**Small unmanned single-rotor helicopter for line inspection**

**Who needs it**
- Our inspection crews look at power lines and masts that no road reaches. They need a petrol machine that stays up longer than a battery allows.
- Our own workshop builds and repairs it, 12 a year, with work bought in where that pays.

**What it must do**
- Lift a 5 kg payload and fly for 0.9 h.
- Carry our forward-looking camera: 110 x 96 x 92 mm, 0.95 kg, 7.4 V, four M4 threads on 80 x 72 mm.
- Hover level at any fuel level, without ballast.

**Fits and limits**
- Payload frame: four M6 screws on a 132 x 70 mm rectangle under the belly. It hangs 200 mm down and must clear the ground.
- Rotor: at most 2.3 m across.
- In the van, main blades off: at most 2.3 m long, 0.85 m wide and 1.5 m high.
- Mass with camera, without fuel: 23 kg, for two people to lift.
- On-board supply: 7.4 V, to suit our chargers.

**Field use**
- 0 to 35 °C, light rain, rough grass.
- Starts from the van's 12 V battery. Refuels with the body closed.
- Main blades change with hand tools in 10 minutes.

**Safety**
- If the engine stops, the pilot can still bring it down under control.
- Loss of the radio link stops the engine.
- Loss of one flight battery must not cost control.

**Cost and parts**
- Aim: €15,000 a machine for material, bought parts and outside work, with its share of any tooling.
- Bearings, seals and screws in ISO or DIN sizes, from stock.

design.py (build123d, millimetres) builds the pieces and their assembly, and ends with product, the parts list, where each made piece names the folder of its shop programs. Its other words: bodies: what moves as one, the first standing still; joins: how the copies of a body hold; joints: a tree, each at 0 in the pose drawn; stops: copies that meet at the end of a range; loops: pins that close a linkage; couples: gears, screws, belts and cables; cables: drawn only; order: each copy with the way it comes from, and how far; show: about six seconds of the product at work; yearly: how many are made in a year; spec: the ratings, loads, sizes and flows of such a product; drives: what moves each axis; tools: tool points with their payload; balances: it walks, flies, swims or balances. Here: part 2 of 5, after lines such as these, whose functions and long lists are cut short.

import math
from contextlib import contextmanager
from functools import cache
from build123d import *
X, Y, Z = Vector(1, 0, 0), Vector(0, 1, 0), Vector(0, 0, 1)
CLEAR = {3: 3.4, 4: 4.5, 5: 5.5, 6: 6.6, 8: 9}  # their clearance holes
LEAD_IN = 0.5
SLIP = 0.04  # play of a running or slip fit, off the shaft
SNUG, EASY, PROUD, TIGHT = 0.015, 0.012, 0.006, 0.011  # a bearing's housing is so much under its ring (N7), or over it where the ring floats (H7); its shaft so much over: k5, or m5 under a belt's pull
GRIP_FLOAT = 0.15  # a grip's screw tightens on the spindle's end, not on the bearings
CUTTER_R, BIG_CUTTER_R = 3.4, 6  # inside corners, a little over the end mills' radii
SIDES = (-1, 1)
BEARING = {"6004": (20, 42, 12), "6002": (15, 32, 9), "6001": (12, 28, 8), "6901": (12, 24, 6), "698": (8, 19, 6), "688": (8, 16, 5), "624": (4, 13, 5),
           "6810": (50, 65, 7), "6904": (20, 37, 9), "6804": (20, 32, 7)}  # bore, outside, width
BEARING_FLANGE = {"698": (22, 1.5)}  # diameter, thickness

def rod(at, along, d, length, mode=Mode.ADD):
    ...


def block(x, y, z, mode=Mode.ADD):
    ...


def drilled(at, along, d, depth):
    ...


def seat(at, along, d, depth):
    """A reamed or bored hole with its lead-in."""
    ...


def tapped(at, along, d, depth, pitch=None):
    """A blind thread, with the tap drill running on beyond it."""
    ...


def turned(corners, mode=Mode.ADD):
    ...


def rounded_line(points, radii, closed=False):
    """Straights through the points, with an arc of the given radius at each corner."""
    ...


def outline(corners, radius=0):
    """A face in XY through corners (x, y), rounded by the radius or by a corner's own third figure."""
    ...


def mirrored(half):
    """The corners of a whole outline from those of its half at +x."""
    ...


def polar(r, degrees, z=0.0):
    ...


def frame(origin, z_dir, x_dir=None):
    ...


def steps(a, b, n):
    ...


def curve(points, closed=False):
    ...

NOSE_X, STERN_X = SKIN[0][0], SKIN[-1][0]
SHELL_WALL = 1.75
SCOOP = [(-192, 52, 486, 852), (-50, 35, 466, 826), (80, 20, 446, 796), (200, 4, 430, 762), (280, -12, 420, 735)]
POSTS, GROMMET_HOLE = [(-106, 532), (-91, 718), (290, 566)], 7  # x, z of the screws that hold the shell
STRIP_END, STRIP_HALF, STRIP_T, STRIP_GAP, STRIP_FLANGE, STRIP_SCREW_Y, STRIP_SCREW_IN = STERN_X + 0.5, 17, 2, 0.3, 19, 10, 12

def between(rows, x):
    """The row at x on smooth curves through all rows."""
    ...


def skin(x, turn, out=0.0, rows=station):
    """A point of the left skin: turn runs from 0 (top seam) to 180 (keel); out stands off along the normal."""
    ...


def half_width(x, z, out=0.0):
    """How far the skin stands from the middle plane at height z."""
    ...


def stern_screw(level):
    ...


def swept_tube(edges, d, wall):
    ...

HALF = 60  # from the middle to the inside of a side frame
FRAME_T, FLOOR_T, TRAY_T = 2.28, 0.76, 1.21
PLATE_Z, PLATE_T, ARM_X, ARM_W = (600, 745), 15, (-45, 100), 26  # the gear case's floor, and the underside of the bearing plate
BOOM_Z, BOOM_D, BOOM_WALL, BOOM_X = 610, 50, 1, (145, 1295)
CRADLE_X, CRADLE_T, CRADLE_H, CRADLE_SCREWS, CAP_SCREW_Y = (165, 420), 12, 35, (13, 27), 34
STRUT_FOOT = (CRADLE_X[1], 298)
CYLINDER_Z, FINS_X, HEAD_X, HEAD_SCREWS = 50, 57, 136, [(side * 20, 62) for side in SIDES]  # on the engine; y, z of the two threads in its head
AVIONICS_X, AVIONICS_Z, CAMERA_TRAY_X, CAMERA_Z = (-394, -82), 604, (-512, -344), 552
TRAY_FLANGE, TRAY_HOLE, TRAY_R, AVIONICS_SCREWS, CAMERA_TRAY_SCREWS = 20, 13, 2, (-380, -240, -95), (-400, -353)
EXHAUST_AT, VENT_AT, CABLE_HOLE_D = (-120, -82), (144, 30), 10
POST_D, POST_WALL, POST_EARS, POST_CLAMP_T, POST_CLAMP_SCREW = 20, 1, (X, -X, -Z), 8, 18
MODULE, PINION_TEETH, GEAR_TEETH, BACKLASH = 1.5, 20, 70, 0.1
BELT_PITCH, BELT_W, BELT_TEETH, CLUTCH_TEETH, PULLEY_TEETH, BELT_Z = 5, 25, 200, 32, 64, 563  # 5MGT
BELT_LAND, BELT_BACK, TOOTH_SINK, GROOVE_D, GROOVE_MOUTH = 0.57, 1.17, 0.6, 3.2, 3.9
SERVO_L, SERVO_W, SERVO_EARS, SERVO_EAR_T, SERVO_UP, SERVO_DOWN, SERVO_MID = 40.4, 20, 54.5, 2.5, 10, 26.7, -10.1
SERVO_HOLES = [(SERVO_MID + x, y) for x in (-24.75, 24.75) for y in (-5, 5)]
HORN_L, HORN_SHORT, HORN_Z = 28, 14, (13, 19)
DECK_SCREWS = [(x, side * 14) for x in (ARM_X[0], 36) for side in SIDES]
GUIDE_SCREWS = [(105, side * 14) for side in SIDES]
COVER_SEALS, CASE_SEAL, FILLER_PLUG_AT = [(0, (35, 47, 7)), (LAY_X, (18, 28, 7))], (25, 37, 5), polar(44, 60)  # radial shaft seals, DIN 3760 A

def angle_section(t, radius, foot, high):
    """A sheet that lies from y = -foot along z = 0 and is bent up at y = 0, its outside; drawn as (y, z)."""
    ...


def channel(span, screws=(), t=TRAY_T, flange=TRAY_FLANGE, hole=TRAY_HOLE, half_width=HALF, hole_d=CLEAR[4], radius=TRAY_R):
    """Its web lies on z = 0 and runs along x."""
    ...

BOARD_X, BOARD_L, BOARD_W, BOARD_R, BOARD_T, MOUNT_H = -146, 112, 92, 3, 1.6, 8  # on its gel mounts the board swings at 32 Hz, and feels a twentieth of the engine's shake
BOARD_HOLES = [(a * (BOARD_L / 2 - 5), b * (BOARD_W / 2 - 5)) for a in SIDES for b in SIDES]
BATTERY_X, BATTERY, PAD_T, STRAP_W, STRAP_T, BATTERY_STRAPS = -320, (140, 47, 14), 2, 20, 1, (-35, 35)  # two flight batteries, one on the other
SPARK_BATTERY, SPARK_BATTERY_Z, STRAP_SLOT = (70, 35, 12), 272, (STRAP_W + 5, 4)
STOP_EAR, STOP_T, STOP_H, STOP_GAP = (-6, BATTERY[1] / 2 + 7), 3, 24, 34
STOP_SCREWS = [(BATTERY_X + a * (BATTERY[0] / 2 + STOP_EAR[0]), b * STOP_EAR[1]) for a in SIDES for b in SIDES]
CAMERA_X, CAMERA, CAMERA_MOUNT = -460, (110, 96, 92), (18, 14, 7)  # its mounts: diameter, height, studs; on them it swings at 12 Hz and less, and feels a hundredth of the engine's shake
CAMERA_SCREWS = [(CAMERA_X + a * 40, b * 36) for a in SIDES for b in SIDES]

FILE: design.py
def make_avionics_tray():
    with BuildPart() as tray:
        channel(AVIONICS_X, AVIONICS_SCREWS)
        with BuildSketch():
            with Locations(*[(BOARD_X + x, y) for x, y in BOARD_HOLES], *STOP_SCREWS):
                Circle(CLEAR[3] / 2)
            with Locations(*[(BATTERY_X + x, side * (BATTERY[1] + STRAP_T) / 2) for x in BATTERY_STRAPS for side in SIDES]):
                SlotOverall(*STRAP_SLOT)
            with Locations((BOARD_X, 0)):
                RectangleRounded(80, 70, 10)
        extrude(amount=TRAY_T, mode=Mode.SUBTRACT)
    return tray.part


def make_battery_stop():
    """Takes one end of the batteries, which lie toward -x; their leads pass through its gap."""
    with BuildPart() as stop:
        for half, high in ((STOP_EAR[1] + 4, STOP_T), (BATTERY[1] / 2 + STOP_T, STOP_H)):
            extrude(outline([(-12, -half), (STOP_T, -half), (STOP_T, half), (-12, half)], 2), high)
        block((-13, 0.2), (-BATTERY[1] / 2 - 0.2, BATTERY[1] / 2 + 0.2), (0, STOP_H), Mode.SUBTRACT)
        block((0, STOP_T), (-STOP_GAP / 2, STOP_GAP / 2), (STOP_T, STOP_H), Mode.SUBTRACT)
        for side in SIDES:
            drilled((STOP_EAR[0], side * STOP_EAR[1], 0), Z, CLEAR[3], STOP_T)
    return stop.part


def make_camera_tray():
    with BuildPart() as tray:
        channel(CAMERA_TRAY_X, CAMERA_TRAY_SCREWS)
        with BuildSketch():
            with Locations(*CAMERA_SCREWS):
                Circle(CLEAR[4] / 2)
            with Locations((CAMERA_X, 0)):
                RectangleRounded(56, 70, 10)
        extrude(amount=TRAY_T, mode=Mode.SUBTRACT)
    return tray.part


GROMMET_LIP, GROMMET_SLEEVE, POST_NOSE, POST_SHANK, POST_PINCH = 3, (4.2, 5, 8), 4, 7, (6, 17.5)  # POST_PINCH: half width of a clamp's ears, and where its screw stands
POST_END = [(2, -POST_SHANK), (POST_D / 2 - POST_WALL - 0.05, -POST_SHANK, LEAD_IN), (POST_D / 2 - POST_WALL - 0.05, 0), (POST_D / 2, 0), (POST_D / 2, 1), (5, 1), (5, POST_NOSE, 0.3), (2, POST_NOSE)]


def skin_at_post(x, z):
    return half_width(x, z) + (max(between(SCOOP, x)[0], 0) if x < SCOOP[-1][0] else 0)


def post_half(front):
    """Half the length of a post's tube."""
    return math.floor(2 * (min(skin_at_post(x, z) for x, z in POSTS if (x < 0) == front) - SHELL_WALL - GROMMET_LIP - POST_NOSE)) / 2


def shell_post(front):
    with BuildPart() as post:
        with BuildSketch():
            Circle(POST_D / 2)
            Circle(POST_D / 2 - POST_WALL, mode=Mode.SUBTRACT)
        extrude(amount=post_half(front), both=True)
    return post.part


def make_front_post():
    return shell_post(True)


def make_rear_post():
    return shell_post(False)


def make_post_end():
    """Tapped M4, and bonded into the post."""
    with BuildPart() as end:
        turned(POST_END)
    return end.part


def make_post_clamp():
    """A slit ring about z, with its pinch screw at -y and a tapped lobe on each side."""
    (half, pinch), ring_r = POST_PINCH, POST_D / 2 + COLLAR_WALL
    with BuildPart() as clamp:
        with BuildSketch() as plan:
            Circle(ring_r)
            add(outline(mirrored([(half, 0), (half, -pinch - 4, 1)])))
            SlotCenterToCenter(2 * POST_CLAMP_SCREW, 9)
            fillet([v for v in plan.vertices() if abs(math.hypot(v.X, v.Y) - ring_r) < 0.01], 1.7)
            Circle(POST_D / 2, mode=Mode.SUBTRACT)
            Rectangle(SLIT, 2 * pinch, align=(Align.CENTER, Align.MAX), mode=Mode.SUBTRACT)
            with Locations(*[(side * POST_CLAMP_SCREW, 0) for side in SIDES]):
                Circle(2, mode=Mode.SUBTRACT)
        extrude(amount=POST_CLAMP_T / 2, both=True)
        drilled((0, -pinch, 0), X, CLEAR[3], half)
        drilled((0, -pinch, 0), -X, 3, half)
    return clamp.part


# ---------------------------------------------------------------- transmission
HUB_Z = 1010
MAST_D, MAST_BORE, MAST_MID_D, MAST_TOP = 20, 15, 24, HUB_Z + 13
GEAR_Z, GEAR_W, GEAR_HUB_D, GEAR_HUB_L, GEAR_BOLT = 604, 16, COVER_SEALS[0][1][0], 44, 36
HEAD_BOLT_Z, FITTED_BOLT = -35, 6  # shoulder screws in reamed holes: no thread lies in a shear plane
MAST_SEAT_D = MAST_D + PROUD
MAST = [(MAST_BORE / 2, PLATE_Z[0] - 12), (MAST_SEAT_D / 2, PLATE_Z[0] - 12, LEAD_IN), (MAST_SEAT_D / 2, PLATE_Z[0]), ((MAST_MID_D - SLIP) / 2, PLATE_Z[0], 0.3),
        ((MAST_MID_D - SLIP) / 2, PLATE_Z[1], 0.3), (MAST_SEAT_D / 2, PLATE_Z[1]), (MAST_SEAT_D / 2, PLATE_Z[1] + 14), ((MAST_D - SLIP) / 2, PLATE_Z[1] + 15),
        ((MAST_D - SLIP) / 2, MAST_TOP, LEAD_IN), (MAST_BORE / 2, MAST_TOP)]


def make_mast():
    with BuildPart() as mast:
        turned(MAST)
        for z, d in ((GEAR_Z + GEAR_BOLT, FITTED_BOLT), (HUB_Z + HEAD_BOLT_Z, FITTED_BOLT), (HUB_Z, TEETER_PIN)):
            drilled((0, -15, z), Y, d, 30)
    return mast.part


def gear_outline(teeth):
    """Involute teeth of 20 degrees, one of them on +x."""
    pitch_r = MODULE * teeth / 2
    base_r, tip_r, root_r = pitch_r * math.cos(math.radians(20)), pitch_r + MODULE, pitch_r - 1.25 * MODULE
    involute = lambda r: math.tan(math.acos(base_r / r)) - math.acos(base_r / r)
    half = lambda r: math.degrees((math.pi * MODULE / 2 - BACKLASH) / (2 * pitch_r) + involute(pitch_r) - involute(max(r, base_r)))
    radii, edges = steps(max(base_r, root_r + 0.45), tip_r, 4), []
    foot = half(radii[0]) + math.degrees(0.3 / root_r)
    for k in range(teeth):
        at = 360 * k / teeth
        rising, falling = [polar(r, at - half(r)) for r in radii], [polar(r, at + half(r)) for r in radii[::-1]]
        edges += [Edge.make_line(polar(root_r, at - foot), rising[0]), Edge.make_spline(rising), Edge.make_line(rising[-1], falling[0]), Edge.make_spline(falling),
                  Edge.make_line(falling[-1], polar(root_r, at + foot)), Edge.make_line(polar(root_r, at + foot), polar(root_r, at + 360 / teeth - foot))]
    return Face(Wire(edges))


GEAR_TIP_R, GEAR_RIM_R, GEAR_WEB = MODULE * (GEAR_TEETH / 2 + 1), 46, 4
MAIN_GEAR = [(MAST_MID_D / 2, 0, LEAD_IN), (GEAR_TIP_R, 0), (GEAR_TIP_R, GEAR_W), (GEAR_HUB_D / 2, GEAR_W), (GEAR_HUB_D / 2, GEAR_HUB_L, LEAD_IN), (MAST_MID_D / 2, GEAR_HUB_L, LEAD_IN)]
GEAR_FLATS, GEAR_HOLE_D, GEAR_FILLET = 30, 22, 0.762


def make_main_gear():
    with BuildPart() as gear:
        turned([(min(c[0], GEAR_RIM_R + 1), *c[1:]) for c in MAIN_GEAR])
        extrude(gear_outline(GEAR_TEETH), GEAR_W, dir=Z)
        seat((0, 0, 0), Z, MAST_MID_D, GEAR_W + 1)
        recess = [(GEAR_HUB_D / 2, GEAR_WEB, GEAR_FILLET), (GEAR_RIM_R, GEAR_WEB, GEAR_FILLET), (GEAR_RIM_R, GEAR_W + 1), (GEAR_HUB_D / 2, GEAR_W + 1)]
        revolve(Plane.XZ * outline(recess), Axis.Z, mode=Mode.SUBTRACT)
        for k in range(6):
            drilled(polar(32, 60 * k), Z, GEAR_HOLE_D, GEAR_WEB)
        for side in SIDES:  # seats for the bolt's head and nut
            block((-10, 10), sorted((side * GEAR_FLATS / 2, side * 19)), (GEAR_BOLT - 6.5, GEAR_HUB_L), Mode.SUBTRACT)
        drilled((0, -19, GEAR_BOLT), Y, FITTED_BOLT, 38)
    return gear.part


FREEWHEEL, LAY_SPACER, LAY_BORE, LAY_BORE_TOP = (20, 47, 14), 7.5, 10, 640  # type CSK20 PP: bore, outside, width
# From the seal's track down, the layshaft carries its own bearing, a spacer, the pulley's bearing, a spacer, the freewheel and a circlip.
LAY_D, LAY_SHOULDER = FREEWHEEL[0], PLATE_Z[0] - CASE_SEAL[2] - 0.5
PULLEY_BEARING_Z = LAY_SHOULDER - BEARING["6904"][2] - LAY_SPACER - BEARING["6804"][2]
FREEWHEEL_Z = PULLEY_BEARING_Z - LAY_SPACER - FREEWHEEL[2]
LAY_FOOT, CIRCLIP = FREEWHEEL_Z - 3.5, {12: (11.5, 1), 20: (19, 1.2)}  # DIN 471: groove, thickness
PINION_Z, PINION_TIP_R = (GEAR_Z - 2, GEAR_Z + GEAR_W + 2), MODULE * (PINION_TEETH / 2 + 1)
TAIL_X, TAIL_Z, TAIL_BELT_Y, TAIL_HUB_Y = 1248, 653, 56, 128
ROUND_BELT_D, DRIVE_PITCH_D, TAIL_PITCH_D = 7, 72, 63
TAIL_DRIVE_Z, DRIVE_BORE, DRIVE_PIN = TAIL_Z + TAIL_PITCH_D / 2, 15, 13
SHEAVE_HALF = 6
KEY, KEY_DEPTH, PULLEY_KEY = (6, 4), 2.5, (3, 3)  # DIN 6885 B, width and height; both are as long as the freewheel
PULLEY_KEY_X, KEYWAY_Z = (FREEWHEEL[1] - PULLEY_KEY[1]) / 2, (LAY_FOOT - KEY[0], FREEWHEEL_Z + FREEWHEEL[2] + KEY[0] / 2 + 0.5)
LAY_SEAT_D, LAY_TRACK_D, LAY_NECK_D, LAY_TOP_D = LAY_D + TIGHT, CASE_SEAL[0], COVER_SEALS[1][1][0], BEARING["6001"][0] + TIGHT
LAY_GROOVE = (FREEWHEEL_Z - CIRCLIP[LAY_D][1] - 0.1, FREEWHEEL_Z)
LAYSHAFT = [(LAY_BORE / 2, LAY_FOOT), (LAY_SEAT_D / 2, LAY_FOOT, LEAD_IN), (LAY_SEAT_D / 2, LAY_GROOVE[0]), *[(CIRCLIP[LAY_D][0] / 2, z) for z in LAY_GROOVE], (LAY_SEAT_D / 2, LAY_GROOVE[1]),
            (LAY_SEAT_D / 2, LAY_SHOULDER), (LAY_TRACK_D / 2, LAY_SHOULDER, 0.8), (LAY_TRACK_D / 2, PINION_Z[0]), (PINION_TIP_R, PINION_Z[0]), (PINION_TIP_R, PINION_Z[1]),
            (LAY_NECK_D / 2, PINION_Z[1]), (LAY_NECK_D / 2, TAIL_DRIVE_Z - SHEAVE_HALF, LEAD_IN), ((DRIVE_BORE - SLIP) / 2, TAIL_DRIVE_Z - SHEAVE_HALF), ((DRIVE_BORE - SLIP) / 2, PLATE_Z[1], 0.3),
            (LAY_TOP_D / 2, PLATE_Z[1]), (LAY_TOP_D / 2, PLATE_Z[1] + 9, LEAD_IN), (0, PLATE_Z[1] + 9), (0, LAY_BORE_TOP), (LAY_BORE / 2, LAY_BORE_TOP)]


def make_layshaft():
    """Both seals run on the shaft itself."""
    with BuildPart() as shaft:
        turned([(min(c[0], LAY_TRACK_D / 2), *c[1:]) for c in LAYSHAFT if c[0] != PINION_TIP_R or c[1] == PINION_Z[1]])
        with BuildSketch(Plane.XY.offset(PINION_Z[0])):
            add(gear_outline(PINION_TEETH))
            Circle(LAY_BORE / 2, mode=Mode.SUBTRACT)
        extrude(amount=PINION_Z[1] - PINION_Z[0])
        with BuildSketch(Plane.YZ.offset(LAY_D / 2 - KEY_DEPTH)):
            with Locations((0, sum(KEYWAY_Z) / 2)):
                SlotOverall(KEYWAY_Z[1] - KEYWAY_Z[0], KEY[0], rotation=90)
        extrude(amount=KEY[1], mode=Mode.SUBTRACT)
        drilled((0, -10, TAIL_DRIVE_Z + DRIVE_PIN), Y, 4, 20)
    return shaft.part


def toothed_rim(teeth):
    """The outline of a 5MGT pulley, with a groove on +x; the grooves' rounded tips are drawn as a flare"""
    tip_r = teeth * BELT_PITCH / (2 * math.pi) - BELT_LAND
    flank = polar(GROOVE_D / 2, 104) + X * (tip_r - TOOTH_SINK)
    groove = [(tip_r + 0.2, GROOVE_MOUTH / 2), (flank.X, flank.Y), (flank.X, -flank.Y), (tip_r + 0.2, -GROOVE_MOUTH / 2)]
    cutter = Face(Wire([*Wire.make_polygon([*groove[2:], *groove[:2]], close=False).edges(), Edge.make_three_point_arc(groove[1], (tip_r - TOOTH_SINK - GROOVE_D / 2, 0), groove[2])]))
    with BuildSketch() as rim:
        Circle(tip_r)
        with PolarLocations(0, teeth):
            add(cutter, mode=Mode.SUBTRACT)
    return rim.face()


BELT_PLAY, FLANGE_T, FLANGE_RISE = 1, 1.5, 3  # both pulleys have a flange above and below the belt


def flange_radius(teeth):
    return round(teeth * BELT_PITCH / (2 * math.pi) + FLANGE_RISE, 1)


def make_belt_pulley():
    """It comes bored and keywayed, and runs on the freewheel and on a bearing, with the belt between them."""
    low, high = (BELT_Z + side * (BELT_W / 2 + BELT_PLAY) for side in SIDES)
    flange, rim, web, bore = flange_radius(PULLEY_TEETH), 46, FREEWHEEL_Z + FREEWHEEL[2], (BEARING["6804"][1] - SNUG) / 2
    with BuildPart() as pulley:
        extrude(Plane.XY.offset(low) * toothed_rim(PULLEY_TEETH), high - low, dir=Z)
        for z in (low - FLANGE_T, high):
            rod(Z * z, Z, 2 * flange, FLANGE_T)
        drilled(Z * (low - FLANGE_T), Z, 2 * rim, high - low + 2 * FLANGE_T)
        turned([(FREEWHEEL[1] / 2, FREEWHEEL_Z - 0.5, LEAD_IN), (27.5, FREEWHEEL_Z - 0.5), (27.5, web), (rim, web), (rim, web + 3), (19, web + 3), (19, high + FLANGE_T), (bore, high + FLANGE_T, LEAD_IN),
                (bore, PULLEY_BEARING_Z), (14.5, PULLEY_BEARING_Z), (14.5, web + 0.5), (20, web + 0.5), (20, web), (FREEWHEEL[1] / 2, web)])
        block((0, PULLEY_KEY_X + PULLEY_KEY[1] + 0.1), (-PULLEY_KEY[0] / 2, PULLEY_KEY[0] / 2), (low - FLANGE_T, web), Mode.SUBTRACT)
        for k in range(8):
            drilled(polar(37, 45 * k, web), Z, 16, 3)
    return pulley.part


def sheave(pitch_d, bore, hub_d, hub_end):
    """Profile of a pulley for the round belt, before its groove is cut."""
    return [(bore / 2, -SHEAVE_HALF, LEAD_IN), (pitch_d / 2 + 3, -SHEAVE_HALF, LEAD_IN), (pitch_d / 2 + 3, SHEAVE_HALF, LEAD_IN), (hub_d / 2, SHEAVE_HALF), (hub_d / 2, hub_end, LEAD_IN), (bore / 2, hub_end, LEAD_IN)]


VEE_ANGLE, VEE_R = 36, 2.5  # the belt wedges in the groove and stays clear of its rounded bottom: wet, it still pulls 73 N of the 62 that full pitch asks


def vee_apex(pitch_d):
    return pitch_d / 2 - ROUND_BELT_D / 2 / math.sin(math.radians(VEE_ANGLE / 2))


def sheave_hole(pitch_d):
    return pitch_d / 6 - 0.5


def grooved(pitch_d, profile):
    turned(profile)
    flanks = [tuple(X * vee_apex(pitch_d) + polar(20, side * VEE_ANGLE / 2))[:2] for side in SIDES]
    revolve(Plane.XZ * outline([(vee_apex(pitch_d), 0, VEE_R), *flanks]), Axis.Z, mode=Mode.SUBTRACT)
    for k in range(6):
        drilled(polar(pitch_d / 2 - 13.5, 30 + 60 * k, -SHEAVE_HALF), Z, sheave_hole(pitch_d), 2 * SHEAVE_HALF)


DRIVE_SHEAVE, TAIL_SHEAVE = sheave(DRIVE_PITCH_D, DRIVE_BORE, 24, 19), sheave(TAIL_PITCH_D, 12, 24, 17)


def make_tail_drive_pulley():
    with BuildPart() as pulley:
        grooved(DRIVE_PITCH_D, DRIVE_SHEAVE)
        drilled((0, -13, DRIVE_PIN), Y, 4, 26)
    return pulley.part


TAIL_SET_SCREW = 11.5


def make_tail_pulley():
    with BuildPart() as pulley:
        grooved(TAIL_PITCH_D, TAIL_SHEAVE)
        drilled((13, 0, TAIL_SET_SCREW), -X, 4, 13)
    return pulley.part


FAN_D, FAN_Z, FAN_DISC, FAN_H, FAN_HUB_D, FAN_HUB_L, VANES, CRANK_D = 100, 103, 3, 25.5, 25, 32, 8, 15
CRANK_KEY, CRANK_KEY_TO = 5, 9.8  # DIN 6885, 5 x 5


def make_fan():
    with BuildPart() as fan:
        rod((0, 0, 0), Z, FAN_D, FAN_DISC)
        rod((0, 0, 0), Z, FAN_HUB_D, FAN_HUB_L)
        with BuildSketch():
            with PolarLocations(37, VANES):
                SlotOverall(24, 3.5)
        extrude(amount=FAN_H)
        seat(Z * FAN_HUB_L, -Z, CRANK_D, FAN_HUB_L)
        block((0, CRANK_KEY_TO), (-CRANK_KEY / 2, CRANK_KEY / 2), (0, FAN_HUB_L), Mode.SUBTRACT)
    return fan.part


# The fan draws the scoops' air from inside the shell, and blows 0.06 m3/s through the fins and overboard; that carries off 3.5 kW.
BACKPLATE_Z, BACKPLATE_HALF, SHROUD_T, SHROUD_H, FAN_EYE_D = 100, 54, 1.6, 30, 70
SHROUD_HALF, SCROLL_R = 57.8, (68, 84)  # inside; the scroll's two quarter circles widen the way that the fan turns
SHROUD_SCREWS = [(-40, 47), (40, 47), (40, -47)]


def scroll(out):
    (first, second), rear = SCROLL_R, HEAD_X - 0.5 + out
    middle = first - SHROUD_HALF
    corners = [(rear, -SHROUD_HALF - out, 1 + out), (rear, SHROUD_HALF + out, 1 + out), (second - first + 14, middle + second + out, 40 + out)]
    return outline([*corners, (-first - out, middle + second + out, second + out - 0.5), (-first - out, -SHROUD_HALF - out, first + out - 0.5)])


def make_fan_shroud():
    """A scroll round the fan, on the engine's three pillars; it opens downward over the fins."""
    with BuildPart() as shroud:
        extrude(Plane.XY.offset(BACKPLATE_Z - SHROUD_T) * scroll(SHROUD_T), SHROUD_H + 2 * SHROUD_T, dir=Z)
        extrude(Plane.XY.offset(BACKPLATE_Z) * scroll(0), SHROUD_H, dir=Z, mode=Mode.SUBTRACT)
        with BuildSketch(Plane.XY.offset(BACKPLATE_Z)):
            add(backplate(0.3))
            with Locations((FINS_X + 4, 0)):
                Rectangle(HEAD_X - FINS_X, 2 * SHROUD_HALF, align=(Align.MIN, Align.CENTER))
            add(scroll(0), mode=Mode.INTERSECT)
        extrude(amount=-SHROUD_T, mode=Mode.SUBTRACT)
        for d, holes in ((FAN_EYE_D, [(0, 0)]), (CLEAR[3], SHROUD_SCREWS)):
            for at in holes:
                drilled((*at, BACKPLATE_Z + SHROUD_H), Z, d, SHROUD_T)
    return shroud.part


SHIELD_Z, SHIELD_T, SHIELD_HALF, SHIELD_FLANGE, SHIELD_Y, SHIELD_SCREWS = (-25, 135), 0.76, 39, 23, -137, (10, 100)  # on the engine


def make_heat_shield():
    """Stands between silencer and shell, open at both ends for the air."""
    with BuildPart() as shield:
        channel(SHIELD_Z, (), SHIELD_T, SHIELD_FLANGE, half_width=SHIELD_HALF)
        for x in SHIELD_SCREWS:
            drilled(X * x, Z, CLEAR[4], SHIELD_T)
    return shield.part


# ---------------------------------------------------------------- swashplate and its servos
SWASH_Z, SERVO_Z, SERVO_TURNS, SERVO_THROW = HUB_Z - 145, 790, (180, 60, 300), 40
BALL_HALF, LINK_SHANK = 6.5, 17  # a ball link: from the ball's centre to its seat, and to the end of the shank
LOWER_BALL_R, RING_R, RING_Z, RING_LIP_D, KEEPER_R, STAR_BORE = 54, 40, (-3.5, 5.5), 61, 35.5, 32
STAR_Z, STAR_BALL_Z, STAR_BALL_R, STAR_PHASE, STAR_SCREW_R = (14, 24), 19, 69, 68, 21.25
KEEPER_TURNS, STAR_SCREW_TURNS = (30, 150, 270), (30, 120, 210, 300)
DECK_T, DECK_R, DECK_Z = 3.04, 4, PLATE_Z[1] + PLATE_T
DECK_OUT, DECK_TAB, DECK_H = LOWER_BALL_R + BALL_HALF + HORN_Z[1] - SERVO_EAR_T, (-14, 50), SERVO_Z - PLATE_Z[1] - PLATE_T + 16
GUIDE_X, GUIDE_W, GUIDE_FOOT, RADIUS_LINK_L = 90, 40, 22, 80  # the radius link keeps the lower ring from turning
RING_ARMS = [*[(turn, LOWER_BALL_R) for turn in SERVO_TURNS], (0, GUIDE_X - BALL_HALF)]  # turn, and radius of its ball
SCISSOR_BALL, SCISSOR_PIVOT, SCISSOR_L, LEVER_T = (37, 11), (22, -58), 48, 7.8


def servo_cutout(plane, t):
    """Window and four bolt holes for a servo whose output stands on the plane's origin."""
    with BuildSketch(plane) as cutout:
        with Locations((SERVO_MID, 0)):
            RectangleRounded(SERVO_L + 0.6, SERVO_W + 0.6, 0.5)
        with Locations(*SERVO_HOLES):
            Circle(CLEAR[3] / 2)
    extrude(cutout.sketch, t, mode=Mode.SUBTRACT)


def deck_corners():
    flat = DECK_OUT - DECK_T - DECK_R
    return [tuple(polar(flat, turn) + polar(along, turn + 90))[:2] for turn in sorted(SERVO_TURNS) for along in DECK_TAB]


def make_servo_deck():
    with BuildPart() as deck:
        extrude(outline(deck_corners()), DECK_T)
        for turn in SERVO_TURNS:
            out, across = polar(1, turn), polar(1, turn + 90)
            extrude(Plane(out * DECK_OUT + across * DECK_TAB[1], x_dir=out, z_dir=-across) * angle_section(DECK_T, DECK_R, DECK_T + DECK_R + 1, DECK_H), DECK_TAB[1] - DECK_TAB[0], dir=-across)
            servo_cutout(Plane(out * DECK_OUT + across * HORN_L + Z * (SERVO_Z - DECK_Z), x_dir=across, z_dir=-out), DECK_T)
        drilled((0, 0, 0), Z, 56, DECK_T)
        for x, y in DECK_SCREWS:
            drilled((x, y, 0), Z, CLEAR[4], DECK_T)
    return deck.part


def make_swash_guide():
    y, z = RADIUS_LINK_L, SWASH_Z - DECK_Z
    with BuildPart() as guide:
        extrude(Plane((GUIDE_X, 0, 0), x_dir=-X, z_dir=Y) * angle_section(DECK_T, DECK_R, GUIDE_FOOT + 1, 16), GUIDE_W / 2, both=True)
        with BuildSketch(Plane.YZ.offset(GUIDE_X)):
            add(outline([(-GUIDE_W / 2, 15), (GUIDE_W / 2, 15), (GUIDE_W / 2, 28, 10), (y + 16, z - 2, 6), (y - 2, z + 13, 6), (-GUIDE_W / 2, 32, 10)]))
            with Locations((y, z)):
                Circle(CLEAR[3] / 2, mode=Mode.SUBTRACT)
        extrude(amount=DECK_T)
        for x, y in GUIDE_SCREWS:
            drilled((x, y, 0), Z, CLEAR[4], DECK_T)
    return guide.part


def make_lower_ring():
    with BuildPart() as ring:
        with BuildSketch(Plane.XY.offset(RING_Z[0])) as plan:
            Circle(RING_R)
            for turn, radius in RING_ARMS:
                Rectangle(radius - BALL_HALF, 10, rotation=turn, align=(Align.MIN, Align.CENTER))
            fillet([v for v in plan.vertices() if abs(math.hypot(v.X, v.Y) - RING_R) < 0.01], BIG_CUTTER_R)
        extrude(amount=RING_Z[1] - RING_Z[0])
        seat(Z * RING_Z[0], Z, BEARING["6810"][1] - SNUG, BEARING["6810"][2])
        drilled(Z * RING_Z[0], Z, RING_LIP_D, 10)
        for turn in KEEPER_TURNS:
            drilled(polar(KEEPER_R, turn, RING_Z[0]), Z, 4, 10)
        for turn, radius in RING_ARMS:
            tapped(polar(radius - BALL_HALF, turn), -polar(1, turn), 3, 9)
    return ring.part


SWASH_HUB = [(15.5, -8), (27, -8, 0.3), (27, -3.5), ((50 + PROUD) / 2, -3.5), ((50 + PROUD) / 2, 4), (24.95, 4.3), (24.95, 6.1, 0.3),
             ((35 - SNUG) / 2, 6.1, LEAD_IN), ((35 - SNUG) / 2, -6), (15.5, -6)]


def make_swash_hub():
    with BuildPart() as hub:
        turned(SWASH_HUB)
        for turn in STAR_SCREW_TURNS:
            drilled(polar(STAR_SCREW_R, turn, -8), Z, 3, 15)
    return hub.part


def make_upper_ring():
    with BuildPart() as star:
        rod(Z * 3.6, Z, 53.6, STAR_Z[0] - 3.6)
        with BuildSketch(Plane.XY.offset(STAR_Z[0])) as plan:
            Circle(27)
            Rectangle(2 * (STAR_BALL_R - BALL_HALF), 10, rotation=STAR_PHASE)
            with Locations((0, SCISSOR_BALL[1] - BALL_HALF)):
                Rectangle(SCISSOR_BALL[0] + 4, 12, align=(Align.MIN, Align.MAX))
            fillet([v for v in plan.vertices() if abs(math.hypot(v.X, v.Y) - 27) < 0.01], CUTTER_R)
        extrude(amount=STAR_Z[1] - STAR_Z[0])
        drilled(Z * 3.6, Z, BEARING["6810"][0], 2.5)
        drilled((0, 0, 0), Z, STAR_BORE, STAR_Z[1])
        for turn in STAR_SCREW_TURNS:
            drilled(polar(STAR_SCREW_R, turn), Z, CLEAR[3], STAR_Z[1])
        for turn in (STAR_PHASE, STAR_PHASE + 180):
            tapped(polar(STAR_BALL_R - BALL_HALF, turn, STAR_BALL_Z), -polar(1, turn), 3, 9)
        drilled((SCISSOR_BALL[0], SCISSOR_BALL[1] - BALL_HALF, STAR_BALL_Z), -Y, 3, 12)
    return star.part


BUSH_SEAT, SCISSOR_HOLE_D = 7, 7.5  # flanged bush 5 x 7 x 4


def make_scissor_arm():
    with BuildPart() as arm:
        with BuildSketch():
            with Locations((SCISSOR_L / 2, 0)):
                SlotCenterToCenter(SCISSOR_L, 13)
        extrude(amount=LEVER_T)
        for x in (0, SCISSOR_L):
            seat((x, 0, LEVER_T), -Z, BUSH_SEAT, LEVER_T)
        for x in (17, 31):
            drilled((x, 0, 0), Z, SCISSOR_HOLE_D, LEVER_T)
    return arm.part


def make_scissor_link():
    with BuildPart() as link:
        extrude(outline([(-5.5, -5.5, 5), (SCISSOR_L - LINK_SHANK, -4), (SCISSOR_L - LINK_SHANK, 4), (-5.5, 5.5, 5)]), 4, both=True)
        drilled(Z * -4, Z, 4, 8)
        tapped(X * (SCISSOR_L - LINK_SHANK), -X, 4, 10)
    return link.part

# ---------------------------------------------------------------- rotor head: x along the blades, y along the bar, z up from the teeter pin
ROTOR_TURN, BAR_TILT, MID_PITCH = 21, -18, 5
TEETER, BAR_SWING, PRECONE = 8, 20, 2
POST_HALF, POST_Z, TEETER_PIN, TEETER_BUSH_D = 15, (-66, 20), 8, 10
BAR_Z, TONGUE_T, TONGUE_HALF, BAR_PIN = 62, 10, 9, 8
POST_WINDOW_D, POST_EAR = 18, (31, -52)  # y and top of the ears for the dampers
DAMPER_ON_POST, DAMPER_ON_BEAM = (26, -59), (63.5, -7.5)  # y, z of a damper's two balls
YOKE_END, YOKE_STEP, YOKE_HALF, YOKE_H, SPINDLE_BOLT = 46, 26, 24.9, 15, 35
YOKE_WINDOW = (POST_HALF + YOKE_H * math.sin(math.radians(TEETER))) / math.cos(math.radians(TEETER))  # its ends are the teeter stops
SHANK_D, SHANK_L, SPINDLE_D, SPINDLE_THREAD = 16, 22, 15, 20
BARREL_X, BARREL_D, BARREL_L, BARREL_FLAT, GRIP_BORE, GRIP_WEB, CUFF_SCREW_R = 49, 52, 52, 24, BEARING["6002"][1] - SNUG, (9, 21), 21
THRUST_BORE, OUTER_BEARING = 28.5, 39  # the thrust bearing's housing washer lies free in its bore, so that it carries no side load
CUFF_X, CUFF_END, CUFF_TIP_D, FORK_X = BARREL_X + BARREL_L, 196, 36, 119
ROOT_T, FORK_ROOT, BLADE_BOLTS, BOLT_SEAT, BLADE_BOLT_BORE, BLADE_BOLT_HOLE, ROOT_BUSH_D = 18, 114, (140, 177), 15.2, 16, 8, 14  # two fitted bolts set the blade's lead and lag
HORN_BALL, HORN_SCREWS, HORN_FOOT = (28, 47), (65, 78), 6.5
BEAM_HALF, BEAM_W, BEAM_H, BEAM_END_H, BEAM_SLOT, BEAM_RECESS_D = 118, 25, 27, 19, (43, TONGUE_T + 1), 23.2
BEAM_BORE, BEAM_RECESS = BEARING["698"][1] - SNUG, BEARING_FLANGE["698"][1]
BEAM_HOLES = [(39, 14), (56, 13), (70.5, 11)]
MIXER_PIVOT, MIXER_BALLS, MIXER_HOLES = 25, (20, 45), [(11.5, 6.5), (28.5, 6.5), (36.5, 5.5)]
# A stiff tube in a deep socket and a light weight put each arm's first mode at 1.4 times a turn in the rotor's plane, and 1.7 across it; the root has no thread
BAR_ROD_D, BAR_ROD_WALL, BAR_SOCKET, WEIGHT_SOCKET, WEIGHT_AT, BAR_TIP = 11, 1, 35, 20, 555, 705
BAR_BOLT, BAR_BOLT_Y, BEAM_NECK_Y, BEAM_NECK_W = 5, 92, 80, 20
# The bar's weights are flattened to a streamline, in rows like the blades; round ones would take a quarter of the engine's power
BAR_WEIGHT, WEIGHT_PIN = [(WEIGHT_AT, 9.5, -9.5, 15, 0), (WEIGHT_AT + 24, 10, -11, 15, 0), (WEIGHT_AT + 55, 10, -14, 8, 0), (BAR_TIP, 5, -7, 4, 0)], 3


def make_head_post():
    """Its two sloping shoulders are the bar's stops: the beam's underside comes down flat on them."""
    swing = math.radians(BAR_SWING)
    ridge = BAR_Z - BEAM_H / 2 / math.cos(swing)
    shoulder = lambda y: (y, ridge - y * math.tan(swing))
    body = [(POST_EAR[0], POST_Z[0], 2), (*POST_EAR, 2), (POST_HALF, POST_EAR[1], 9.8), (POST_HALF, shoulder(POST_HALF)[1])]
    with BuildPart() as post:
        extrude(Plane.YZ * outline(mirrored([*body, shoulder(0)])), POST_HALF, both=True)
        extrude(Plane.YZ * outline(mirrored([(POST_HALF, ridge - 8), shoulder(POST_HALF), (*shoulder(TONGUE_HALF), 4.2), (TONGUE_HALF, BAR_Z + 15, 6)])), TONGUE_T / 2, both=True)
        block((POST_HALF, SCISSOR_PIVOT[0] + 6), (-POST_HALF, POST_HALF), (POST_Z[0], SCISSOR_PIVOT[1] + 8))
        seat(Z * POST_Z[0], Z, MAST_D, MAST_TOP - HUB_Z - POST_Z[0] + 1)
        drilled((-POST_HALF, 0, POST_Z[1] + 10), X, POST_WINDOW_D, 2 * POST_HALF)
        drilled((0, -POST_HALF, 0), Y, TEETER_PIN, 2 * POST_HALF)
        drilled((0, -POST_HALF, HEAD_BOLT_Z), Y, FITTED_BOLT, 2 * POST_HALF)
        tapped((SCISSOR_PIVOT[0], POST_HALF, SCISSOR_PIVOT[1]), -Y, 4, 10)
        drilled((-TONGUE_T / 2, 0, BAR_Z), X, BAR_PIN, TONGUE_T)
        for side in SIDES:
            tapped((-side * POST_HALF, side * DAMPER_ON_POST[0], DAMPER_ON_POST[1]), X * side, 3, 9)
    return post.part


def feather_axis(side=1):
    return Vector(side * math.cos(math.radians(PRECONE)), 0, math.sin(math.radians(PRECONE)))


def make_hub():
    """The teetering yoke."""
    lean = math.tan(math.radians(PRECONE))
    end = YOKE_END / math.cos(math.radians(PRECONE))
    with BuildPart() as hub:
        extrude(Plane.XZ * outline(mirrored([(end + YOKE_H * lean, -YOKE_H), (end - YOKE_H * lean, YOKE_H)])), YOKE_H, both=True)
        block((-YOKE_STEP, YOKE_STEP), (-YOKE_HALF, YOKE_HALF), (-YOKE_H, YOKE_H))
        with BuildSketch(Plane.XY.offset(-YOKE_H)):
            Rectangle(2 * YOKE_WINDOW, 2 * POST_HALF + 2.1)
            with GridLocations(2 * YOKE_WINDOW - 4.4, 2 * POST_HALF + 2.1 - 4.4, 2, 2):
                Circle(CUTTER_R)
        extrude(amount=2 * YOKE_H, mode=Mode.SUBTRACT)
        drilled((0, -YOKE_HALF, 0), Y, TEETER_BUSH_D, 2 * YOKE_HALF)  # flanged bushes 8 x 10 x 9.5
        for side in SIDES:
            seat(feather_axis(side) * YOKE_END, -feather_axis(side), SHANK_D, SHANK_L + 1)
            drilled(feather_axis(side) * SPINDLE_BOLT - Y * YOKE_H, Y, FITTED_BOLT, 2 * YOKE_H)
    return hub.part


SPINDLE_END, SPINDLE_R = BARREL_X + OUTER_BEARING + BEARING["6002"][2] + GRIP_FLOAT, (SPINDLE_D - 0.02) / 2  # a push fit, so that the thrust bearing takes the pull
# It has no shoulder where the blade's moment is greatest: the shank runs out in a slim cone, under a loose spacer.
SPINDLE = [(0, YOKE_END - SHANK_L), ((SHANK_D - SLIP) / 2, YOKE_END - SHANK_L, LEAD_IN), ((SHANK_D - SLIP) / 2, YOKE_END + 0.5), (SPINDLE_R, BARREL_X - 0.2), (SPINDLE_R, SPINDLE_END, LEAD_IN), (0, SPINDLE_END)]


def make_spindle():
    """The grip's pieces are drawn along z, from the mast out; y is toward the leading edge."""
    with BuildPart() as spindle:
        turned(SPINDLE)
        tapped(Z * SPINDLE_END, -Z, 8, SPINDLE_THREAD)
        drilled((0, -10, SPINDLE_BOLT), Y, FITTED_BOLT, 20)
    return spindle.part


BARREL = [(GRIP_BORE / 2, BARREL_X, LEAD_IN), (BARREL_D / 2, BARREL_X, 1), (BARREL_D / 2, CUFF_X, LEAD_IN), (GRIP_BORE / 2, CUFF_X, LEAD_IN), (GRIP_BORE / 2, BARREL_X + OUTER_BEARING - 0.5),
          (THRUST_BORE / 2, BARREL_X + OUTER_BEARING - 0.5), (THRUST_BORE / 2, BARREL_X + GRIP_WEB[1]), (10, BARREL_X + GRIP_WEB[1]), (10, BARREL_X + GRIP_WEB[0] + 1), (13, BARREL_X + GRIP_WEB[0] + 1),
          (13, BARREL_X + GRIP_WEB[0]), (GRIP_BORE / 2, BARREL_X + GRIP_WEB[0])]
CUFF_SCREWS, CUFF_SCREW_BORE, CUFF_SCREW_SEAT, CUFF_RECESS = [polar(CUFF_SCREW_R, 60 * k) for k in range(6)], 7.5, 21, (26, 8.5)


def make_grip_barrel():
    with BuildPart() as barrel:
        turned(BARREL)
        block((-15, 15), (BARREL_FLAT, 30), (BARREL_X, CUFF_X), Mode.SUBTRACT)
        for at in CUFF_SCREWS:
            drilled(at + Z * BARREL_X, Z, CLEAR[4], BARREL_L)
            drilled(at + Z * BARREL_X, Z, CUFF_SCREW_BORE, CUFF_SCREW_SEAT)
        for z in HORN_SCREWS:
            tapped((0, BARREL_FLAT, z), -Y, 4, 6.8)
    return barrel.part


CUFF = [(0, CUFF_X + CUFF_RECESS[1]), (CUFF_RECESS[0] / 2, CUFF_X + CUFF_RECESS[1]), (CUFF_RECESS[0] / 2, CUFF_X - 3), ((GRIP_BORE - SLIP) / 2, CUFF_X - 3, LEAD_IN), ((GRIP_BORE - SLIP) / 2, CUFF_X),
        (BARREL_D / 2, CUFF_X, LEAD_IN), (BARREL_D / 2, FORK_X), (CUFF_TIP_D / 2, CUFF_END - 8), (CUFF_TIP_D / 2 - 4, CUFF_END), (0, CUFF_END)]


def make_blade_cuff():
    with BuildPart() as cuff:
        turned(CUFF)
        extrude(Plane.XZ * outline(mirrored([(ROOT_T / 2 + 0.05, FORK_ROOT, 6.5), (ROOT_T / 2 + 0.05, CUFF_END)])), 30, both=True, mode=Mode.SUBTRACT)
        for at in CUFF_SCREWS:
            tapped(at + Z * CUFF_X, Z, 4, 10.5)
        for z in BLADE_BOLTS:  # the upper side is -x
            drilled((-30, 0, z), X, BLADE_BOLT_HOLE, 60)
            for side in SIDES:
                drilled((side * BOLT_SEAT, 0, z), X * side, BLADE_BOLT_BORE, 30)
    return cuff.part


def make_pitch_horn():
    """Drawn flat: x along the blade, y toward its leading edge."""
    x, y = HORN_BALL[0] + BALL_HALF, HORN_BALL[1]
    foot = BARREL_FLAT + HORN_FOOT
    with BuildPart() as horn:
        extrude(outline([(BARREL_X + 2, BARREL_FLAT), (HORN_SCREWS[1] + 6, BARREL_FLAT), (HORN_SCREWS[1] + 6, foot, 2), (HORN_SCREWS[0] - 7, foot, CUTTER_R), (x + 16, y + 4.5, 8), (x, y + 4.5, 1),
                         (x, y - 4.5, 1), (x + 10, y - 4.5, CUTTER_R)]), 5, both=True)
        tapped((x, y, 0), X, 3, 8.5)
        for at in HORN_SCREWS:
            drilled((at, BARREL_FLAT, 0), Y, CLEAR[4], HORN_FOOT)
    return horn.part


def make_bar_beam():
    with BuildPart() as beam:
        extrude(Plane.YZ * outline(mirrored([(30, -BEAM_H / 2, 50), (BEAM_HALF, -BEAM_END_H / 2, 1), (BEAM_HALF, BEAM_END_H / 2, 1), (30, BEAM_H / 2, 50)])), BEAM_W / 2, both=True)
        with BuildSketch():
            SlotOverall(*BEAM_SLOT, rotation=90)
        extrude(amount=BEAM_H, both=True, mode=Mode.SUBTRACT)
        for side in SIDES:
            drilled(X * side * BEAM_W / 2, X * -side, BEAM_RECESS_D, BEAM_RECESS)
            seat(X * side * (BEAM_W / 2 - BEAM_RECESS), X * -side, BEAM_BORE, BEAM_W / 2)
            for y, d in BEAM_HOLES:
                drilled((-BEAM_W / 2, side * y, 0), X, d, BEAM_W)
            tapped((side * BEAM_W / 2, side * MIXER_PIVOT, 0), X * -side, 4, 10)
            tapped((-side * BEAM_W / 2, side * DAMPER_ON_BEAM[0], DAMPER_ON_BEAM[1]), X * side, 3, 9)
            seat(Y * side * BEAM_HALF, Y * -side, BAR_ROD_D, BAR_SOCKET + 1)
            drilled((-BEAM_W / 2, side * BAR_BOLT_Y, 0), X, BAR_BOLT, BEAM_W)
            for face in SIDES:
                block(sorted((face * BEAM_NECK_W / 2, face * BEAM_W)), sorted((side * BEAM_NECK_Y, side * BEAM_HALF)), (-BEAM_H, BEAM_H), Mode.SUBTRACT)
    return beam.part


def make_mixing_lever():
    with BuildPart() as lever:
        extrude(outline([(-6.5, -6.8, 6), (MIXER_BALLS[1] + 4.5, -4.5, 4), (MIXER_BALLS[1] + 4.5, 4.5, 4), (-6.5, 6.8, 6)]), LEVER_T)
        seat(Z * LEVER_T, -Z, BUSH_SEAT, LEVER_T)
        for x, d in ((MIXER_BALLS[0], 3), (MIXER_BALLS[1], 3), *MIXER_HOLES):
            drilled(X * x, Z, d, LEVER_T)
    return lever.part


BAR_ROD_Z, BAR_END_R = (BEAM_HALF - BAR_SOCKET, WEIGHT_AT + WEIGHT_SOCKET), (BAR_ROD_D - SLIP) / 2
BAR_ROD = [(BAR_ROD_D / 2 - BAR_ROD_WALL, BAR_ROD_Z[0]), (BAR_END_R, BAR_ROD_Z[0], 0.3), (BAR_END_R, BEAM_HALF + 1), (BAR_ROD_D / 2, BEAM_HALF + 3), (BAR_ROD_D / 2, WEIGHT_AT - 3), (BAR_END_R, WEIGHT_AT - 1),
           (BAR_END_R, BAR_ROD_Z[1], 0.3), (BAR_ROD_D / 2 - BAR_ROD_WALL, BAR_ROD_Z[1])]


def make_bar_rod():
    """Both ends are bonded in their sockets; bolt and pin take the pull."""
    with BuildPart() as tube:
        turned(BAR_ROD)
        drilled((-6, 0, BAR_BOLT_Y), X, BAR_BOLT, 12)
        drilled((0, -6, WEIGHT_AT + WEIGHT_SOCKET / 2), Y, WEIGHT_PIN, 12)
    return tube.part


def make_bar_weight():
    """x along the bar, y toward its leading edge."""
    with BuildPart() as weight:
        aerofoil(BAR_WEIGHT)
        seat(X * WEIGHT_AT, X, BAR_ROD_D, WEIGHT_SOCKET + 1)
        drilled((WEIGHT_AT + WEIGHT_SOCKET / 2, 0, -10), Z, WEIGHT_PIN, 20)
    return weight.part


# x, leading edge, trailing edge, thickness, twist; the first two rows are the blunt root.
MAIN_BLADE = [(FORK_X + 2, 30, -30, 22, 0), (200, 42, -46, 21, 0), (320, 42, -90, 17, 4), (1040, 20, -54, 9, -2)]
TAIL_BLADE = [(48, 12, -12, 7.6, 0), (78, 13, -17, 7.6, 0), (102, 14, -31, 6.4, 0), (225, 13, -29, 5, 0)]
TAIL_ROOT_T, TAIL_BOLT, TAIL_BOLT_HOLE, TAIL_BUSH_D = 6, 68, 5, 8
TRAILING_EDGE = 0.9
# Glued cheeks take the main blade's pull of 4.8 kN from the wood to the bolts
CHEEK_T, CHEEK_HALF = 1.52, (22, 30)
WOOD_ROOT_T = ROOT_T - 2 * CHEEK_T
# A lead strip in a groove in the underside brings the outer blade's centre of mass from 42% to 32% of the chord, against flutter
# A trim weight at each end of it is cut down before the groove is filled: the inner one matches the pair's masses within 1 g, the outer one their moments
NOSE_GROOVE, NOSE_GROOVE_W, NOSE_GROOVE_Z, NOSE_STRIP, NOSE_STRIP_L, TRIM_L = [(525, 21), (1017, 11)], 5.556, 1.2, (5, 3), 450, 20


def blade_side(rows, k, side):
    """Points of row k, from the trailing edge to the leading edge, on the upper (1) or lower (-1) side."""
    x, nose, tail, thick, twist = rows[k]
    points = []
    for angle in steps(0, math.pi, 16):
        s = (1 + math.cos(angle)) / 2
        naca = 5 * (0.2969 * math.sqrt(s) - 0.126 * s - 0.3516 * s ** 2 + 0.2843 * s ** 3 - 0.1036 * s ** 4)
        half = (thick - TRAILING_EDGE) * (math.sin(angle) ** 0.9 / 2 if k < 2 else naca) + TRAILING_EDGE / 2 * min(1, 4 * math.sqrt(s))
        y = nose + (tail - nose) * s
        points.append(Vector(x, y, side * half + y * math.tan(math.radians(twist))))
    return points


def blade_curve(rows, k):
    return curve(blade_side(rows, k, 1) + blade_side(rows, k, -1)[-2::-1])


def aerofoil(rows):
    curves = [blade_curve(rows, k) for k in range(len(rows))]
    loft([Face(Wire([line, Edge.make_line(line @ 1, line @ 0)])) for line in curves], ruled=True)


def blade(rows, root_t):
    aerofoil(rows)
    for side in SIDES:  # flats for the fork
        block((0, rows[1][0]), (-60, 60), sorted((side * root_t / 2, side * 20)), Mode.SUBTRACT)


def nose_groove(width, z, mode):
    start, end = (Vector(at) for at in NOSE_GROOVE)
    with BuildSketch(Plane.XY.offset(z)) as slot:
        SlotCenterPoint((start + end) / 2, end, width)
    extrude(slot.sketch, -ROOT_T, mode=mode)


def in_groove(along):
    """A place on the groove's floor, so far outward from its middle."""
    start, end = (Vector(*at, NOSE_GROOVE_Z) for at in NOSE_GROOVE)
    return frame((start + end) / 2, Z, end - start) * Pos(along, 0, 0)


def make_lead_strip(length):
    with BuildPart() as strip:
        Box(length, *NOSE_STRIP, align=(Align.CENTER, Align.CENTER, Align.MAX))
    return strip.part


def make_groove_filler():
    with BuildPart() as filler:
        blade(MAIN_BLADE, WOOD_ROOT_T)
        nose_groove(NOSE_GROOVE_W - 0.1, NOSE_GROOVE_Z - NOSE_STRIP[1], Mode.INTERSECT)
    return filler.part


def make_root_cheek():
    ends = [(MAIN_BLADE[0][0], CHEEK_HALF[0]), (MAIN_BLADE[1][0] - 0.3, CHEEK_HALF[1])]
    with BuildPart() as cheek:
        extrude(outline([*[(x, -y) for x, y in ends], *ends[::-1]], 3), CHEEK_T)
        for x in BLADE_BOLTS:
            drilled(X * x, Z, ROOT_BUSH_D, CHEEK_T)
    return cheek.part


def make_main_blade():
    with BuildPart() as main:
        blade(MAIN_BLADE, WOOD_ROOT_T)
        nose_groove(NOSE_GROOVE_W, NOSE_GROOVE_Z, Mode.SUBTRACT)
        for x in BLADE_BOLTS:
            drilled((x, 0, -ROOT_T), Z, ROOT_BUSH_D, 2 * ROOT_T)
    return main.part


def make_tail_blade():
    with BuildPart() as tail:
        blade(TAIL_BLADE, TAIL_ROOT_T)
        drilled((TAIL_BOLT, 0, -TAIL_ROOT_T), Z, TAIL_BUSH_D, 2 * TAIL_ROOT_T)
    return tail.part


def root_bush(d, bore, length):
    return [(bore / 2, -length / 2), (d / 2 - 0.05, -length / 2, 0.3), (d / 2 - 0.05, length / 2, 0.3), (bore / 2, length / 2)]


MAIN_BUSH, TAIL_BUSH = root_bush(ROOT_BUSH_D, BLADE_BOLT_HOLE, ROOT_T), root_bush(TAIL_BUSH_D, TAIL_BOLT_HOLE, TAIL_ROOT_T)


def make_main_root_bush():
    with BuildPart() as bush:
        turned(MAIN_BUSH)
    return bush.part


def make_tail_root_bush():
    with BuildPart() as bush:
        turned(TAIL_BUSH)
    return bush.part


# ---------------------------------------------------------------- boom, struts and hoop
COLLAR_X, COLLAR_L, STERN_COLLAR_L, COLLAR_WALL, SLIT, EAR_HALF, EAR_BOLT = (735, 850, 1125), 12, 16, 3, 2.5, 7, 43
BULKHEAD_X, BULKHEAD_T, STERN_SCREW_Y = STRIP_END, 0.91, 34
STRUT_D, STRUT_FLAT, STRUT_STRAIGHT, HOOP_D, HOOP_FLAT, THIN_WALL, FLAT_EDGE = 12, 28, 47, 10, 30, 1, 9
HOOP_CORNERS, HOOP_RADII = [(1065, 364), (1190, 376), (1296, 484)], [100, 200, 30]
CABLE_HOLE_X = (200, 1150)
CONE_L = 125
SWITCHES = {"master switch 1": (-55, 520), "ignition switch": (0, 520), "master switch 2": (55, 520)}  # y, z on the bulkhead
CHARGE_SOCKET, FUEL_VALVE = (0, 478), (0, 385)
# Screws in the caps pin the boom in its cradles; one in the tail housing runs in a slot, which keeps the tail shaft level.
# A jack screw in a collar pushes the housing aft until the belt is stretched by 1%, to 90 N a strand, and keeps it there
BOOM_PIN_HOLE, BOOM_SLOT_X, BOOM_SLOT_L, JACK_L, JACK_GAP = 4.1, TAIL_X - 2, 20, 40, 18


def make_boom():
    with BuildPart() as boom:
        rod(X * BOOM_X[0], X, BOOM_D, BOOM_X[1] - BOOM_X[0])
        drilled(X * BOOM_X[0], X, BOOM_D - 2 * BOOM_WALL, BOOM_X[1] - BOOM_X[0])
        for x in CABLE_HOLE_X:
            drilled((x, -BOOM_D / 2, 0), Y, CABLE_HOLE_D, 10)
        for x in CRADLE_X:
            drilled((x, 0, BOOM_D / 2), -Z, BOOM_PIN_HOLE, 10)
        with BuildSketch(Plane.XZ.offset(-BOOM_D / 2)):
            with Locations((BOOM_SLOT_X, 0)):
                SlotOverall(BOOM_SLOT_L, BOOM_PIN_HOLE)
        extrude(amount=10, mode=Mode.SUBTRACT)
    return boom.part


def ear_plan():
    return outline(mirrored([(EAR_HALF, -20), (EAR_HALF, -EAR_BOLT - 7, 2)]))


def boom_collar(lobes):
    """A slit ring about z, with its pinch bolt below, at -y."""
    ring_r = BOOM_D / 2 + COLLAR_WALL
    with BuildPart() as collar:
        with BuildSketch() as plan:
            Circle(ring_r)
            add(ear_plan())
            if lobes:
                SlotCenterToCenter(2 * STERN_SCREW_Y, 10)
            fillet([v for v in plan.vertices() if abs(math.hypot(v.X, v.Y) - ring_r) < 0.01], CUTTER_R)
            Circle(BOOM_D / 2, mode=Mode.SUBTRACT)
            with Locations((0, -40)):
                Rectangle(SLIT, 40, mode=Mode.SUBTRACT)
            if lobes:
                with Locations(*[(side * STERN_SCREW_Y, 0) for side in SIDES]):
                    Circle(2, mode=Mode.SUBTRACT)
        extrude(amount=(STERN_COLLAR_L if lobes else COLLAR_L) / 2, both=True)
        drilled((-EAR_HALF, -EAR_BOLT, 0), X, CLEAR[5], 2 * EAR_HALF)
    return collar.part


def make_boom_collar():
    return boom_collar(False)


def make_stern_collar():
    return boom_collar(True)


def flattened_tube(edges, d, flat, across):
    """A bent tube with both ends pressed shut, their faces square to across, and a bolt hole in each."""
    cone = 1.2 * d
    start, end, first, last = edges[0] @ 0, edges[-1] @ 1, edges[0] % 0, -(edges[-1] % 1)
    swept_tube([Edge.make_line(start + first * (flat + cone), edges[0] @ 1), *edges[1:-1], Edge.make_line(edges[-1] @ 0, end + last * (flat + cone))], d, THIN_WALL)
    width = math.pi * (d - THIN_WALL) / 2 + THIN_WALL
    for tip, inward in ((start, first), (end, last)):
        plane = lambda s: Plane(tip + inward * s, x_dir=across, z_dir=inward)
        oval = lambda s, thick, wide: plane(s) * outline(mirrored([(thick / 2, -wide / 2), (thick / 2, wide / 2)]), thick / 2 - 0.01)
        extrude(oval(0, 2 * THIN_WALL, width), flat, dir=inward)
        loft([oval(flat, 2 * THIN_WALL, width), oval(flat + cone, d, d)], ruled=True)
        loft([oval(flat + 0.1 * cone, 0.1 * (d - 2 * THIN_WALL), 0.9 * width + 0.1 * d - 2 * THIN_WALL), oval(flat + cone, d - 2 * THIN_WALL, d - 2 * THIN_WALL)], ruled=True, mode=Mode.SUBTRACT)
        drilled(tip + inward * FLAT_EDGE - across * 2, across, CLEAR[5], 4)


STRUT_TOP = (COLLAR_X[1], BOOM_Z - EAR_BOLT)
STRUT_L, STRUT_SPLAY = math.dist(STRUT_TOP, STRUT_FOOT), HALF + FRAME_T - EAR_HALF


def strut_path():
    return rounded_line([(-FLAT_EDGE, 0), (STRUT_STRAIGHT - FLAT_EDGE, 0), (STRUT_L + FLAT_EDGE - STRUT_STRAIGHT, STRUT_SPLAY), (STRUT_L + FLAT_EDGE, STRUT_SPLAY)], [48, 48])


def make_strut():
    with BuildPart() as strut:
        flattened_tube(strut_path(), STRUT_D, STRUT_FLAT, Y)
    return strut.part


def hoop_path():
    """Drawn flat: x as in the helicopter, y is its height."""
    ends = [Vector(x, BOOM_Z - EAR_BOLT) for x in (COLLAR_X[0], COLLAR_X[2])]
    tips = [end + (end - Vector(corner)).normalized() * FLAT_EDGE for end, corner in zip(ends, (HOOP_CORNERS[0], HOOP_CORNERS[-1]))]
    return rounded_line([tips[0], *HOOP_CORNERS, tips[1]], HOOP_RADII)


def make_hoop_guard():
    with BuildPart() as hoop:
        flattened_tube(hoop_path(), HOOP_D, HOOP_FLAT, Z)
    return hoop.part


def make_bulkhead():
    """Closes the stern. Drawn flat: x is the helicopter's y, y its height"""
    half = [(-skin(STERN_X, turn).Y, skin(STERN_X, turn).Z, 45) for turn in steps(7.5, 172.5, 11)]
    with BuildPart() as plate:
        with BuildSketch():
            add(outline(mirrored(half)))
            for d, holes in ((BOOM_D + 0.6, [(0, BOOM_Z)]), (CLEAR[4], [at for side in SIDES for at in ((side * STERN_SCREW_Y, BOOM_Z), (0, stern_screw(side).Z))]),
                             (12.3, [*SWITCHES.values(), CHARGE_SOCKET]), (10.3, [FUEL_VALVE])):
                with Locations(*holes):
                    Circle(d / 2, mode=Mode.SUBTRACT)
            with Locations((27, 670)):  # tail belt
                SlotCenterToCenter(50, 26, rotation=-39, mode=Mode.SUBTRACT)
            with Locations(*[(side * 35, 437) for side in SIDES]):  # struts
                SlotCenterToCenter(14, 38, rotation=90, mode=Mode.SUBTRACT)
        extrude(amount=BULKHEAD_T)
    return plate.part


def make_tail_cone():
    inside = BOOM_D / 2 - BOOM_WALL - 0.15
    with BuildPart() as cone:
        turned([(inside - 1.5, -20), (inside, -20, 0.6), (inside, 0), (BOOM_D / 2, 0), (BOOM_D / 2 - 6, CONE_L * 0.4), (5, CONE_L, 2), (0, CONE_L), (0, CONE_L - 3), (3.5, CONE_L - 3),
                (BOOM_D / 2 - 7.5, CONE_L * 0.4), (inside - 1.5, 8)])
    return cone.part


# ---------------------------------------------------------------- tail rotor, drawn about its shaft
TAIL_TURN, TAIL_MID_PITCH = 23, 5
HOUSING_R, HOUSING_Y, HOUSING_UNDER, TAIL_SHAFT_D, TAIL_SHAFT_BORE = 20, (-30, 42), 17, 12, 6
HOUSING_HALF, HOUSING_TOP, HOUSING_PAD, HOUSING_RIBS = 12.5, 13, 39, [(HOUSING_Y[0], -20), (2, 10), (32, HOUSING_Y[1])]
HOUSING_BORE, CLIP_GROOVE_D, FLAT_L, TAIL_HUB_THREAD, TAIL_WEB_BORE, ROD_THREAD = 20, CIRCLIP[TAIL_SHAFT_D][0], 7, 12.5, 11, 6.5
HOUSING_SEATS = (BEARING["6901"][1] + EASY, BEARING["6901"][1] - SNUG)  # the bearing beside the pulley is pressed in; the other slips in
SPIDER_PIN_HOLE = 3.1
BRACKET_SCREWS = [(side * 14.5, -11.5) for side in SIDES]
TAIL_HUB_D, TAIL_HUB_FLAT, TAIL_SEAT_D, TAIL_GRIP_X, TAIL_SPINDLE_D, TAIL_PIN_X = 22, 8, 10, 16, 8, 11.6
TAIL_GRIP_D, TAIL_GRIP_FLAT, TAIL_WEB, TAIL_FORK_X, TAIL_GRIP_END, TAIL_BALL_X, TAIL_BOLT_SEAT = 24, 11.5, (5, 13), 46, 76, 24, 10.15
FORK_BORE, PAD_L, PAD_HALF = 16.4, 16, 7  # the thrust bearing goes in through the fork, and lies free in this bore
TAIL_LINK_L, SPIDER_T, PITCH_ROD_D = 40, 8, 5.8
# The pitch block is a cup on two bearings; the servo's pin pushes its tongue on the rod's own axis. Its lengths run from its mouth
BLOCK_Y, BLOCK_D, BLOCK_L, BLOCK_LIP_D, BLOCK_KEEPER_R, BLOCK_PIN, BLOCK_TONGUE = -42, 18, 19.5, 10.5, 9.3, 29, (11, 5.9)
TAIL_BALL_Y = TAIL_GRIP_FLAT + BALL_HALF
SPIDER_Y = TAIL_HUB_Y + TAIL_LINK_L + 1.5
SHELF_Z, BRACKET_T, BRACKET_R = -HORN_Z[1] - 3.05, 2.28, 2.5
TAIL_SERVO_X, TAIL_SERVO_Y = -HORN_SHORT, BLOCK_Y - BLOCK_PIN
